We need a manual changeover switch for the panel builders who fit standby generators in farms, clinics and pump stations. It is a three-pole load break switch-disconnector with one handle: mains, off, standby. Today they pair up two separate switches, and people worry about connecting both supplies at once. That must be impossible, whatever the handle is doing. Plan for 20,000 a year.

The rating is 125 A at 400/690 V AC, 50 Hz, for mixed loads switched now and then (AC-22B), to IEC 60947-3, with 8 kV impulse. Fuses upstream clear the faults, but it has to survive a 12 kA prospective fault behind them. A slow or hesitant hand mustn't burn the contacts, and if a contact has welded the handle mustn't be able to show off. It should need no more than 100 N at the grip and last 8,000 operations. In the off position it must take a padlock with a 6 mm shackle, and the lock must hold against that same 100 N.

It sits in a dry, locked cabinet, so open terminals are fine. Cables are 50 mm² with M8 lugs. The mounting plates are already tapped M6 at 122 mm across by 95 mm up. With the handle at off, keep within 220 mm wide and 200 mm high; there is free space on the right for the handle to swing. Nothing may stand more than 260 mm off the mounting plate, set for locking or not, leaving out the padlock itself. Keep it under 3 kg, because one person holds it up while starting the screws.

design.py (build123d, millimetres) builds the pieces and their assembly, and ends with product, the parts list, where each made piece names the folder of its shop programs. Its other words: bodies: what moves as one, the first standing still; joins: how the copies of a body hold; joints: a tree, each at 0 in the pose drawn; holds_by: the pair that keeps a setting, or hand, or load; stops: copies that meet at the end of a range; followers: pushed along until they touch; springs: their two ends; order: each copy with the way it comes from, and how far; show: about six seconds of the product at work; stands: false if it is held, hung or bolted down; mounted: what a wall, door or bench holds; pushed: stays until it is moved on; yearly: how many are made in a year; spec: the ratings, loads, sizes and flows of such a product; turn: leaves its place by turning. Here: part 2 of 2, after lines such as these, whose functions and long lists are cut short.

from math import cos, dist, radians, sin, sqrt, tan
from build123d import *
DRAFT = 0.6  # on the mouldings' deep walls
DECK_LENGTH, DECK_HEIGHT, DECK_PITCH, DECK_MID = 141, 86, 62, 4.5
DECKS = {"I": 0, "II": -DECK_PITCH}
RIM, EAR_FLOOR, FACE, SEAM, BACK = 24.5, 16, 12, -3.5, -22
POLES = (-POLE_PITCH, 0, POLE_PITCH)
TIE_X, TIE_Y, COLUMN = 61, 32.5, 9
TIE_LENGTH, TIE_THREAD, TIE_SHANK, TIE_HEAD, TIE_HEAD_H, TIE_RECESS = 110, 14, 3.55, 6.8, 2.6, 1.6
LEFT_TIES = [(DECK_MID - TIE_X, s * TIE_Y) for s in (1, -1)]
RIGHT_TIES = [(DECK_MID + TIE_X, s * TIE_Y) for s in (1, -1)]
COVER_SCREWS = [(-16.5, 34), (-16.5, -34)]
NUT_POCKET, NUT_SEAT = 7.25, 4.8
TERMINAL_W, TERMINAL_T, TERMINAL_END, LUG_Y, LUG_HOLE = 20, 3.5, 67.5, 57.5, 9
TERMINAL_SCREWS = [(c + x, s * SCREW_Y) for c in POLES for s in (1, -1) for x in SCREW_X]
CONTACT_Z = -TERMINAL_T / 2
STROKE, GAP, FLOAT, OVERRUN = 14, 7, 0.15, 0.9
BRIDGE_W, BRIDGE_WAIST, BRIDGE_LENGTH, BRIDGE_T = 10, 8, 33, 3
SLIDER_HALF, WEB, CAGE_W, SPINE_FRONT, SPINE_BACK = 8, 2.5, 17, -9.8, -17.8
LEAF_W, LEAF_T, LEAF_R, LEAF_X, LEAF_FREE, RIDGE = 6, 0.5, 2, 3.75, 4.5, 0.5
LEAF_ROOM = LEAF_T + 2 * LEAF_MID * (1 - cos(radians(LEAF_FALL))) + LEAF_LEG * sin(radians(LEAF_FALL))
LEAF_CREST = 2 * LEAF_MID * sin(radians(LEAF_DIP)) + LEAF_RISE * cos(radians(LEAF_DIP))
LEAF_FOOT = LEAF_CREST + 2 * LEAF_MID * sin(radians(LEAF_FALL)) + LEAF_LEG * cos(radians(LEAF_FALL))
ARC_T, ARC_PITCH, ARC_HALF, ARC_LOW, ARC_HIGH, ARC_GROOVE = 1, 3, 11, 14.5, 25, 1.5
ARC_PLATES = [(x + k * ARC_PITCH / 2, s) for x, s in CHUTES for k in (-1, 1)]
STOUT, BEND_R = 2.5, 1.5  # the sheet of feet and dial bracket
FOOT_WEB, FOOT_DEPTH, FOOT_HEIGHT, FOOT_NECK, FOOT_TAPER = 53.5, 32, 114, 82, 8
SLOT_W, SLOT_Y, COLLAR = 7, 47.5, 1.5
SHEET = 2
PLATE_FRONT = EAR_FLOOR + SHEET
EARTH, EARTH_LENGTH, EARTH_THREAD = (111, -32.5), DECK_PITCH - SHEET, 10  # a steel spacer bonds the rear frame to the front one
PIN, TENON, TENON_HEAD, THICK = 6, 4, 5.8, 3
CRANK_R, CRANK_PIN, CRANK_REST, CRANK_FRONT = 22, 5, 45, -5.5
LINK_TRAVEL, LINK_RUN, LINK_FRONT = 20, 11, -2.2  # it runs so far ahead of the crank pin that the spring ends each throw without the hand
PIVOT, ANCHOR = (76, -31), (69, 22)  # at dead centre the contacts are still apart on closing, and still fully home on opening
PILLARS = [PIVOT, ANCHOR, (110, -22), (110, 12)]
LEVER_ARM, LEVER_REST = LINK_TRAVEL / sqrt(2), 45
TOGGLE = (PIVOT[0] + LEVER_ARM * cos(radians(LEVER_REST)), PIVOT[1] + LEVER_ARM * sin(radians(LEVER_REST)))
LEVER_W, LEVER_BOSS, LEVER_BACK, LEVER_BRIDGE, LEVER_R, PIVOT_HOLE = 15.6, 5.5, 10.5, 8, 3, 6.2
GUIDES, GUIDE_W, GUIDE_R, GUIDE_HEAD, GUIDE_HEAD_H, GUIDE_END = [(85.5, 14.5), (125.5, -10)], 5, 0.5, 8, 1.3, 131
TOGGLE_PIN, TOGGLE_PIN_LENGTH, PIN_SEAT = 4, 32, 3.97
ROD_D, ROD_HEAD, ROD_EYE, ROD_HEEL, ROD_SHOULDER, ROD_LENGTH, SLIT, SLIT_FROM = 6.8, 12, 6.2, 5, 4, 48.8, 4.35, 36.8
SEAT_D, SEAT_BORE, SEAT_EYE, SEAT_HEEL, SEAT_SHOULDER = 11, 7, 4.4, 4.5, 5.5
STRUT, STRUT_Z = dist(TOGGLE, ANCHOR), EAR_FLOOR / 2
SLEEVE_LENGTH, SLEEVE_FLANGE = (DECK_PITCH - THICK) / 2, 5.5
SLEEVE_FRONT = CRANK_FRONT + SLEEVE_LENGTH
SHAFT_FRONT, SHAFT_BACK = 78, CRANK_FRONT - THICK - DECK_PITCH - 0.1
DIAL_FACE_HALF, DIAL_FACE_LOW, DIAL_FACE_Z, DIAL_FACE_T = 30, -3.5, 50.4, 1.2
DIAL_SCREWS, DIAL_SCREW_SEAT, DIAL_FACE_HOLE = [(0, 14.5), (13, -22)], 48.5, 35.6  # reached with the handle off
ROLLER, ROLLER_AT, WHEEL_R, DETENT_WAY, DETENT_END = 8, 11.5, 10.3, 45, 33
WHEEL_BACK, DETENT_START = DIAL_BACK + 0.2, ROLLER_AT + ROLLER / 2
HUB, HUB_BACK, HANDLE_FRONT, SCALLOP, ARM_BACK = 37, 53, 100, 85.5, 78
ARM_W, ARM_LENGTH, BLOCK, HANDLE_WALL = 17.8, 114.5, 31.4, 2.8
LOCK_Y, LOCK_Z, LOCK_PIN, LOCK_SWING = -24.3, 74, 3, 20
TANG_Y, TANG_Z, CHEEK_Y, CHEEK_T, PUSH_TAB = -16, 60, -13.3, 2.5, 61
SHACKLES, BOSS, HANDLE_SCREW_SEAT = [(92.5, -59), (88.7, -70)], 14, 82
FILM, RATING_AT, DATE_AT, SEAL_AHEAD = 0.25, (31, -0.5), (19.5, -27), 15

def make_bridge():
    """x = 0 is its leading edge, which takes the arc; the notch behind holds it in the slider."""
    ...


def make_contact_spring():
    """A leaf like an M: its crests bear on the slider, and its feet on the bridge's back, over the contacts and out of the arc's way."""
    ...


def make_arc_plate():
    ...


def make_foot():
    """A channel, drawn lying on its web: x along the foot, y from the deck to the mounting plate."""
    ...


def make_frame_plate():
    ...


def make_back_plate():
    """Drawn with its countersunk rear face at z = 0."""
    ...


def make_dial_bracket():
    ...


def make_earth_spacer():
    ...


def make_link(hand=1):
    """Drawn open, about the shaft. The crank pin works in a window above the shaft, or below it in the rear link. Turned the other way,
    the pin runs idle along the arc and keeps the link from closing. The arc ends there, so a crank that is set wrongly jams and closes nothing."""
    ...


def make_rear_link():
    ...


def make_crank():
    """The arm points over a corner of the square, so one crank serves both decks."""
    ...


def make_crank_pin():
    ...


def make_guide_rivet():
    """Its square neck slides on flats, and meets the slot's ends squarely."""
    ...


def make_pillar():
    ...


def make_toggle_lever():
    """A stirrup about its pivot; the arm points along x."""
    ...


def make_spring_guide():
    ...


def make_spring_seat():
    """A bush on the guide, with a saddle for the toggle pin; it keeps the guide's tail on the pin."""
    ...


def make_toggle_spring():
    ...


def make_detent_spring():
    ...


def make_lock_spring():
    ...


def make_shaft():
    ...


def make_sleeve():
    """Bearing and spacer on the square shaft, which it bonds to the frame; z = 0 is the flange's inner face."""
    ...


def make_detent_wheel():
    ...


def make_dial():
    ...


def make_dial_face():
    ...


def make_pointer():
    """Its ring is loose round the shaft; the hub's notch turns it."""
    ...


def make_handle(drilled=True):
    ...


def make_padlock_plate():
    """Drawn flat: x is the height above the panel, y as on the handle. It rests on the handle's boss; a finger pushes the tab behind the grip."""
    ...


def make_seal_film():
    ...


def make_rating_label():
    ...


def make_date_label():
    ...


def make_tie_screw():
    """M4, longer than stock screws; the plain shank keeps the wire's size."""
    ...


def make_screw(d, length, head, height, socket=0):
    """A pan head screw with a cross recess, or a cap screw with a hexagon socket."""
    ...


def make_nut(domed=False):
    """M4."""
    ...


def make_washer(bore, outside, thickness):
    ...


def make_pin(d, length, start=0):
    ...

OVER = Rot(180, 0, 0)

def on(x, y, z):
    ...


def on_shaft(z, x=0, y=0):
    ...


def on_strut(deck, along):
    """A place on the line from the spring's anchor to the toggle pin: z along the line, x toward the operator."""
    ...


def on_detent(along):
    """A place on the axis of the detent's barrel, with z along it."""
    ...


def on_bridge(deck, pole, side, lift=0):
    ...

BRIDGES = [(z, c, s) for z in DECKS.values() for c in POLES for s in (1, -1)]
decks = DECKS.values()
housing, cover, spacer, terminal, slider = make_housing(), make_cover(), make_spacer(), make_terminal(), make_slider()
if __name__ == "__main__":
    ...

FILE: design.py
    bridge, leaf, arc_plate, foot, seal = make_bridge(), make_contact_spring(), make_arc_plate(), make_foot(), make_seal_film()
    frame_plate, back_plate, pillar, rivet = make_frame_plate(), make_back_plate(), make_pillar(), make_guide_rivet()
    lever, guide, seat, toggle_spring = make_toggle_lever(), make_spring_guide(), make_spring_seat(), make_toggle_spring()
    crank, crank_pin, sleeve, toggle_pin = make_crank(), make_crank_pin(), make_sleeve(), make_pin(TOGGLE_PIN, TOGGLE_PIN_LENGTH)
    nut, dome_nut, washer, stud = make_nut(), make_nut(domed=True), make_washer(4.3, 9, 0.8), make_pin(4, TIE_LENGTH, -TIE_LENGTH)
    terminal_screw, cover_screw, tie_screw = make_screw(4, 12, 8, 3.1), make_screw(4, 30, 8, 3.1), make_tie_screw()
    dial_screw, earth_screw = make_screw(3, 12, 5.6, 2.4), make_screw(4, 8, 8, 3.1)
    ends = [on(DECK_MID, 0, 0) * Rot(0, 0, turn) * Pos(-DECK_MID, 0, 0) for turn in (0, 180)]
    cranks = [on_shaft(z + CRANK_FRONT - THICK) * Rot(0, 0, s * CRANK_REST) for z, s in zip(decks, (1, -1))]
    assembly = Compound(children=[
        *[on(0, 0, z) * housing for z in decks],  # Housing
        *[on(0, 0, z) * cover for z in decks],  # Cover
        *[end * spacer for end in ends],  # Spacer
        *[end * Plane((DECK_MID + FOOT_WEB, 0, BACK - DECK_PITCH), (0, -1, 0), (1, 0, 0)).location * foot for end in ends],  # Foot
        *[on(c, 0, z) * side * terminal for z in decks for c in POLES for side in (Pos(0, 0, -TERMINAL_T), OVER)],  # Terminal
        *[on(*p, z - TERMINAL_T) * OVER * terminal_screw for z in decks for p in TERMINAL_SCREWS],  # Terminal screw
        *[on(*p, z + BACK) * OVER * cover_screw for z in decks for p in COVER_SCREWS],  # Cover screw
        *[on(*p, z + NUT_SEAT) * nut for z in decks for p in TERMINAL_SCREWS + COVER_SCREWS],  # Nut
        *[on(0, 0, z) * Rot(90, 0, 0) * slider for z in decks],  # Slider
        *[on_bridge(*b) * bridge for b in BRIDGES],  # Bridge
        *[on_bridge(*b, BRIDGE_T) * Pos(LEAF_X, 0) * leaf for b in BRIDGES],  # Contact spring
        *[on(x, 0, z + CONTACT_Z) * Rot(0, 0, 0 if s > 0 else 180) * Rot(0, 90, 0) * Pos(0, 0, -ARC_T / 2) * arc_plate for z in decks for x, s in ARC_PLATES],  # Arc plate
        *[on(RIGHT_TIES[0][0], DECK_HEIGHT / 2, z + SEAM) * Rot(-90 + DRAFT, 0, 0) * Pos(0, -SEAL_AHEAD, 0) * seal for z in decks],  # Seal film
        on(*RATING_AT, FACE) * make_rating_label(),  # Rating label-1
        on(*DATE_AT, FACE) * make_date_label(),  # Date label-1
        *[on(0, 0, z + EAR_FLOOR) * frame_plate for z in decks],  # Frame plate
        *[on(0, 0, z - SHEET) * back_plate for z in decks],  # Back plate
        *[on(*p, z) * pillar for z in decks for p in PILLARS],  # Pillar
        on(*EARTH, PLATE_FRONT - DECK_PITCH) * make_earth_spacer(),  # Earth spacer-1
        *[place * earth_screw for place in (on(*EARTH, PLATE_FRONT), on(*EARTH, EAR_FLOOR - DECK_PITCH) * OVER)],  # Earth screw
        on_shaft(LINK_FRONT - THICK) * make_link(),  # Drive link-1
        on_shaft(LINK_FRONT - THICK - DECK_PITCH) * make_rear_link(),  # Rear link-1
        *[on(*p, z + LINK_FRONT) * rivet for z in decks for p in GUIDES],  # Guide rivet
        *[on(*PIVOT, z + STRUT_Z) * Rot(0, 0, LEVER_REST) * lever for z in decks],  # Toggle lever
        *[on(*TOGGLE, z + STRUT_Z + LEVER_W / 2) * OVER * toggle_pin for z in decks],  # Toggle pin
        *[on_strut(z, 0) * guide for z in decks],  # Spring guide
        *[on_strut(z, ROD_SHOULDER) * toggle_spring for z in decks],  # Toggle spring
        *[on_strut(z, STRUT) * seat for z in decks],  # Spring seat
        on_shaft(0) * make_shaft(),  # Shaft-1
        *[place * crank for place in cranks],  # Crank
        *[place * Pos(CRANK_R, 0, THICK) * crank_pin for place in cranks],  # Crank pin
        *[on_shaft(z + SLEEVE_FRONT - SLEEVE_FLANGE) * sleeve for z in decks],  # Sleeve
        on_shaft(SLEEVE_FRONT + SLEEVE_FLANGE - DECK_PITCH) * OVER * sleeve,  # Sleeve-3
        on_shaft(SHAFT_BACK) * OVER * make_washer(5.3, 10, 1),  # Shaft washer-1
        on_shaft(SHAFT_BACK - 1) * OVER * make_screw(5, 12, 9.5, 3.7),  # Shaft screw-1
        on(0, 0, 0) * make_dial_bracket(),  # Dial bracket-1
        *[on(*p, PLATE_FRONT + STOUT) * tie_screw for p in RIGHT_TIES],  # Tie screw
        *[on(*p, EAR_FLOOR + 4.5) * stud for p in LEFT_TIES],  # Tie stud
        *[on(*p, EAR_FLOOR) * washer for p in LEFT_TIES],  # Washer
        *[on(*p, EAR_FLOOR + 0.8) * dome_nut for p in LEFT_TIES],  # Dome nut
        on_shaft(0) * make_detent_wheel(),  # Detent wheel-1
        on_detent(ROLLER_AT) * Rot(0, 90, 0) * Cylinder(ROLLER / 2, ROLLER),  # Detent roller-1
        on_detent(DETENT_START) * make_detent_spring(),  # Detent spring-1
        on_shaft(0) * make_dial(),  # Dial-1
        *[on_shaft(DIAL_SCREW_SEAT, *p) * dial_screw for p in DIAL_SCREWS],  # Dial screw
        on_shaft(DIAL_FACE_Z) * make_dial_face(),  # Dial face-1
        on_shaft(HUB_BACK) * make_pointer(),  # Pointer-1
        on_shaft(0) * make_handle(),  # Handle-1
        on_shaft(HANDLE_SCREW_SEAT) * make_screw(4, 16, 7, 4, socket=3),  # Handle screw-1
        on_shaft(0, THICK / 2) * Rot(0, -90, 0) * make_padlock_plate(),  # Padlock plate-1
        on_shaft(LOCK_Z, -8, LOCK_Y) * Rot(0, 90, 0) * make_pin(LOCK_PIN, 16),  # Lock pin-1
        on_shaft(TANG_Z, 0, TANG_Y) * Rot(90, 0, 0) * make_lock_spring(),  # Lock spring-1
    ])


def point(place):
    return list(place.position)


def made(material, finish, *names, **words):
    return {name: {"folder": name.lower().replace(" ", "_"), "material": material, "finish": finish, **words} for name in names}


def copies(name, count, deck=0):
    """The copies of a piece that belong to the first or the second deck."""
    return [f"{name}-{deck * count + k + 1}" for k in range(count)]


def put(names, way, travel):
    return {"put": names if isinstance(names, list) else [names], "from": way, "travel": travel}


OUT, IN, UP, LEFT = [0, -1, 0], [0, 1, 0], [0, 0, 1], [-1, 0, 0]
STRUT_WAY = list(on_strut(0, 1).position - on_strut(0, 0).position)
LINKS = ["Drive link-1", "Rear link-1"]
YELLOW_ZINC, OFF_WHITE = "#b9ad72 zinc steel", "#eeede6 plastic"


def deck_steps(k):
    n, bridges, leaves = k + 1, copies("Bridge", 6, k), copies("Contact spring", 6, k)
    return [
        {"group": f"slider {n}", "steps": [
            {"put": [f"Slider-{n}"]},
            {"put": bridges[0::2], "path": [[0, -3.5, 0], [0, 0, 30]]},
            {"put": bridges[1::2], "path": [[0, 3.5, 0], [0, 0, 30]]},
            put(leaves, UP, 30)]},
        {"group": f"deck {n}", "steps": [
            {"put": [f"Housing-{n}"]}, put(copies("Nut", 14, k), OUT, 25), put(f"@slider {n}", IN, 35), put(copies("Arc plate", 12, k), IN, 35),
            put(copies("Terminal", 6, k), IN, 25), put(copies("Terminal screw", 12, k), IN, 30), put(f"Cover-{n}", IN, 25),
            put(copies("Cover screw", 2, k), IN, 35), put(f"Seal film-{n}", UP, 10)]}]


def drive_steps(k):
    n = k + 1
    return [
        {"group": f"toggle {n}", "steps": [
            {"put": [f"Spring guide-{n}"]}, put(f"Toggle spring-{n}", STRUT_WAY, 45), put(f"Spring seat-{n}", STRUT_WAY, 15),
            put(f"Toggle lever-{n}", STRUT_WAY, 20), put(f"Toggle pin-{n}", IN, 35)]},
        {"group": f"drive {n}", "steps": [
            {"put": [f"Back plate-{n}"]}, put(LINKS[k], IN, 10), put(copies("Guide rivet", 2, k), OUT, 10), put(copies("Pillar", 4, k), OUT, 10),
            put(f"@toggle {n}", OUT, 35), put(f"Frame plate-{n}", OUT, 10), put(f"Sleeve-{n}", OUT, 30)]},
        {"group": f"crank {n}", "steps": [{"put": [f"Crank-{n}"]}, put(f"Crank pin-{n}", OUT, 10)]}]


product = {
    "name": "Three-pole 125 A changeover switch-disconnector",
    "yearly": 20000,
    "pieces": {
        **made("BMC", OFF_WHITE, "Housing", "Cover", "Spacer", "Slider"),
        **made("copper ETP", "silver", "Terminal", "Bridge"),
        **made("stainless spring steel 301", "stainless steel", "Contact spring", flexible=True),
        **made("structural steel S355", YELLOW_ZINC, "Frame plate", "Back plate"),
        **made("steel DC01", YELLOW_ZINC, "Dial bracket", "Arc plate"),
        **made("case-hardening steel 16MnCr5", "zinc steel", "Padlock plate"),
        **made("case-hardening steel 16MnCr5", "blackened steel", "Drive link", "Rear link", "Crank", "Toggle lever"),
        **made("case-hardening steel 16MnCr5", "blackened steel", "Crank pin", set=True),
        **made("cold-heading steel C10C", "zinc steel", "Pillar", "Guide rivet", set=True),
        **made("bolt steel 23MnB4", "blackened steel", "Spring guide", "Spring seat"),
        **made("bolt steel 23MnB4", YELLOW_ZINC, "Tie screw",
               threads=[{"male": True, "d": 4, "pitch": 0.7, "from": [0, 0, -TIE_LENGTH], "to": [0, 0, TIE_THREAD - TIE_LENGTH]}]),
        **made("steel DC01", YELLOW_ZINC, "Foot",
               threads=[{"male": False, "d": 4, "pitch": 0.7, "from": [y, 0, TIE_X - FOOT_WEB], "to": [y, STOUT + COLLAR, TIE_X - FOOT_WEB]} for y in (TIE_Y, -TIE_Y)]),
        **made("steel C45", "zinc steel", "Shaft"),
        **made("spring steel", "blackened steel", "Toggle spring", "Detent spring", "Lock spring"),
        **made("zinc", "zinc", "Sleeve", "Detent wheel"),
        **made("PA6-GF30", "#18171b plastic", "Dial"),
        **made("ABS V0", "#a9abb6 plastic", "Dial face"),
        **made("ABS V0", "#f03c1e plastic", "Pointer"),
        **made("PA6-GF30", "#2f7a6a plastic", "Handle"),
        **made("polyester film", "#8f8b8c plastic", "Seal film", "Rating label", "Date label"),
        "Terminal screw": {"bought": "ISO7045 M4x12", "finish": YELLOW_ZINC},
        "Cover screw": {"bought": "ISO7045 M4x30", "finish": YELLOW_ZINC},
        "Nut": {"bought": "ISO4032 M4", "finish": YELLOW_ZINC},
        "Tie stud": {"bought": "ROD M4x110"},
        "Washer": {"bought": "ISO7089 M4"},
        "Dome nut": {"bought": "DIN1587 M4", "finish": "chrome"},
        "Toggle pin": {"bought": "hardened dowel pin ISO 8734 4 x 32", "material": "bearing steel 100Cr6", "finish": "steel", "grams": 3},
        "Lock pin": {"bought": "coiled spring pin ISO 8750 3 x 16", "material": "spring steel", "finish": "blackened steel", "grams": 0.6},
        "Shaft washer": {"bought": "ISO7089 M5"},
        "Shaft screw": {"bought": "ISO7045 M5x12"},
        "Dial screw": {"bought": "ISO7045 M3x12"},
        "Handle screw": {"bought": "ISO4762 M4x16", "finish": "blackened steel"},
        "Detent roller": {"bought": "bearing roller DIN 5402 8 x 8", "material": "bearing steel 100Cr6", "finish": "steel", "grams": 3},
        "Earth spacer": {"bought": "hexagon spacer M4 x 60, tapped at both ends", "material": "free-cutting steel 11SMnPb30", "finish": "zinc steel", "grams": 18,
                         "threads": [{"male": False, "d": 4, "pitch": 0.7, "from": [0, 0, z], "to": [0, 0, z + EARTH_THREAD]} for z in (0, EARTH_LENGTH - EARTH_THREAD)]},
        "Earth screw": {"bought": "ISO7045 M4x8"},
    },
    "bodies": {
        "frame": ["Housing-1"],
        "handle": ["Handle-1", "Handle screw-1", "Pointer-1", "Lock pin-1", "Lock spring-1", "Shaft-1", "Shaft washer-1", "Shaft screw-1", "Detent wheel-1",
                   *copies("Sleeve", 3), *copies("Crank", 2), *copies("Crank pin", 2)],
        "padlock plate": ["Padlock plate-1"],
        "detent": ["Detent roller-1"],
    },
    "joins": [["Lock pin-1", "Handle-1", "press"], ["Dial face-1", "Dial-1", "glue"], ["Rating label-1", "Housing-1", "glue"], ["Date label-1", "Housing-1", "glue"]],
    "joints": [
        {"name": "handle", "type": "hinge", "on": "frame", "moves": "handle", "at": point(on_shaft(0)), "axis": OUT, "range": [-90, 90],
         "holds_by": ["Detent roller-1", "Detent wheel-1"]},
        {"name": "padlock plate", "type": "hinge", "on": "handle", "moves": "padlock plate", "at": point(on_shaft(LOCK_Z, 0, LOCK_Y)), "axis": LEFT, "range": [0, LOCK_SWING]},
        {"name": "detent", "type": "slide", "on": "frame", "moves": "detent", "at": point(on_detent(ROLLER_AT)),
         "axis": list(on_detent(1).position - on_detent(0).position), "range": [0, WHEEL_R + ROLLER / 2 - ROLLER_AT + 0.1]},
    ],
    "stops": [{"joint": "handle", "at": 90, "between": ["Guide rivet-2", "Back plate-1"]},
              {"joint": "handle", "at": -90, "between": ["Guide rivet-4", "Back plate-2"]},
              {"joint": "padlock plate", "at": 0, "between": ["Padlock plate-1", "Handle-1"]},
              {"joint": "padlock plate", "at": LOCK_SWING, "between": ["Padlock plate-1", "Dial-1"]}],
    "followers": [{"joint": "detent", "between": ["Detent roller-1", "Detent wheel-1"], "toward": -1}],
    "springs": [
        {"copy": "Detent spring-1", "from": ["detent", point(on_detent(DETENT_START))], "to": ["frame", point(on_detent(DETENT_END))]},
        {"copy": "Lock spring-1", "from": ["padlock plate", point(on_shaft(TANG_Z, 0, TANG_Y))], "to": ["handle", point(on_shaft(TANG_Z, 0, HANDLE_WALL - BLOCK))]},
    ],
    "order": [
        *deck_steps(1), *drive_steps(1), *deck_steps(0), *drive_steps(0),
        {"group": "shaft", "steps": [{"put": ["Shaft-1"]}, put("@drive 2", IN, 100), put("@crank 2", IN, 10), put("Shaft washer-1", IN, 10), put("Shaft screw-1", IN, 15),
                                     put("Earth spacer-1", OUT, 70), put("Earth screw-2", IN, 35)]},
        {"group": "dial", "steps": [{"put": ["Dial-1"]}, put("Detent wheel-1", IN, 15), put("Detent roller-1", IN, 10), put("Detent spring-1", IN, 10)]},
        {"group": "handle", "steps": [
            {"put": ["Handle-1"]},
            {"put": ["Padlock plate-1"], "turn": {"at": point(on_shaft(LOCK_Z, 0, LOCK_Y)), "axis": LEFT, "angle": 16}, "path": [[0, -28, 0], [0, 0, -3.7], [0, -35, 0]]},
            put("Lock pin-1", LEFT, 20), put("Lock spring-1", IN, 15)]},
        {"put": ["@deck 2"]}, put(copies("Foot", 2), IN, 20), put(copies("Tie stud", 2), OUT, 115), put("@shaft", OUT, 50), put(copies("Spacer", 2), OUT, 70),
        put("Sleeve-3", OUT, 120), put("@deck 1", OUT, 110), put("@crank 1", OUT, 90), put("@drive 1", OUT, 100), put("Dial bracket-1", OUT, 65),
        put(copies("Tie screw", 2), OUT, 115), put("Earth screw-1", OUT, 30), put(copies("Washer", 2), OUT, 15), put(copies("Dome nut", 2), OUT, 15),
        put("@dial", OUT, 60), put(copies("Dial screw", 2), OUT, 20), put("Dial face-1", OUT, 35),
        put("Pointer-1", OUT, 30), put("@handle", OUT, 30), put("Handle screw-1", OUT, 40), put(["Rating label-1", "Date label-1"], OUT, 10),
    ],
    "show": [*[{"move": {"handle": angle}, "seconds": 1.5, "steady": True} for angle in (90, 0, -90, 0)],
             *[{"move": {"padlock plate": angle}, "seconds": 0.7} for angle in (LOCK_SWING, 0)]],
    "stands": False,
    "mounted": copies("Foot", 2),
    "spec": {
        # The fault current is the one behind a fuse, which the installation provides
        "volts": 690, "amps": 125, "hz": 50, "ka": 12, "bil_kv": 8, "watts_lost": 9, "ip": 0,  # IP00: the terminals are open
        "mates": [[name, "lug M8"] for name in copies("Terminal", 12)] + [[name, "foot slots for M6"] for name in copies("Foot", 2)],
        "work": [{"drive": "handle", "by": "hand", "out": f"slider {deck}", "travel": STROKE, "newtons": 60} for deck in DECKS],
        "loads": [{"joint": "handle", "newtons": 100}],
    },
}

# Each deck: crank -> link -> toggle, which snaps over its dead centre -> slider -> six sprung bridges.
for k, (deck, z) in enumerate(DECKS.items()):
    n = k + 1
    link, toggle, seat, guide, slider = (f"{body} {deck}" for body in ("link", "toggle", "seat", "guide", "slider"))
    product["bodies"] |= {
        link: [LINKS[k], *copies("Guide rivet", 2, k)], toggle: [f"Toggle lever-{n}", f"Toggle pin-{n}"], seat: [f"Spring seat-{n}"],
        guide: [f"Spring guide-{n}"], slider: [f"Slider-{n}", *copies("Contact spring", 6, k)]}
    product["joins"] += [
        [f"Seal film-{n}", f"Housing-{n}", "glue"], [f"Toggle pin-{n}", f"Toggle lever-{n}", "press"], [f"Crank pin-{n}", f"Crank-{n}", "stake"],
        *[[rivet, LINKS[k], "stake"] for rivet in copies("Guide rivet", 2, k)],
        *[[pillar, f"{plate} plate-{n}", "stake"] for pillar in copies("Pillar", 4, k) for plate in ("Frame", "Back")]]
    product["joints"] += [
        {"name": link, "type": "slide", "on": "frame", "moves": link, "at": point(on(*GUIDES[0], z)), "axis": LEFT, "range": [0, LINK_TRAVEL]},
        {"name": toggle, "type": "hinge", "on": "frame", "moves": toggle, "at": point(on(*PIVOT, z + STRUT_Z)), "axis": OUT, "range": [0, 180 - 2 * LEVER_REST]},
        {"name": guide, "type": "hinge", "on": "frame", "moves": guide, "at": point(on_strut(z, 0)), "axis": IN, "range": [0, 26]},
        {"name": seat, "type": "slide", "on": guide, "moves": seat, "at": point(on_strut(z, STRUT)), "axis": STRUT_WAY, "range": [-7.2, 0]},
        {"name": slider, "type": "slide", "on": "frame", "moves": slider, "at": point(on(0, 0, z + SPINE_FRONT)), "axis": LEFT, "range": [-OVERRUN, STROKE + OVERRUN]}]
    product["followers"] += [{"joint": link, "between": [LINKS[k], f"Crank pin-{n}"], "pushed": True},
                             {"joint": toggle, "between": [f"Toggle pin-{n}", LINKS[k]], "pushed": True},
                             {"joint": guide, "between": [f"Spring guide-{n}", f"Toggle pin-{n}"], "pushed": True},
                             {"joint": seat, "between": [f"Spring seat-{n}", f"Toggle pin-{n}"], "toward": 1},
                             {"joint": slider, "between": [f"Slider-{n}", f"Toggle pin-{n}"], "pushed": True}]
    product["springs"].append({"copy": f"Toggle spring-{n}", "from": [guide, point(on_strut(z, ROD_SHOULDER))], "to": [seat, point(on_strut(z, STRUT - SEAT_SHOULDER))]})

for n, (z, pole, side) in enumerate(BRIDGES, 1):
    bridge, slider = f"bridge {n}", "slider I" if z == 0 else "slider II"
    product["bodies"][bridge] = [f"Bridge-{n}"]
    product["joints"].append({"name": bridge, "type": "slide", "on": slider, "moves": bridge,
                              "at": point(on_bridge(z, pole, side) * Pos(LEAF_X, 0)), "axis": OUT if side > 0 else IN, "range": [0, (TERMINAL_T - WEB) / 2 + FLOAT]})
    product["followers"].append({"joint": bridge, "between": [f"Bridge-{n}", f"Terminal-{n}"], "toward": -1})
    product["springs"].append({"copy": f"Contact spring-{n}", "from": [slider, point(on_bridge(z, pole, side, BRIDGE_T + LEAF_ROOM) * Pos(LEAF_X, LEAF_CREST))],
                               "to": [bridge, point(on_bridge(z, pole, side, BRIDGE_T) * Pos(LEAF_X, LEAF_FOOT))]})
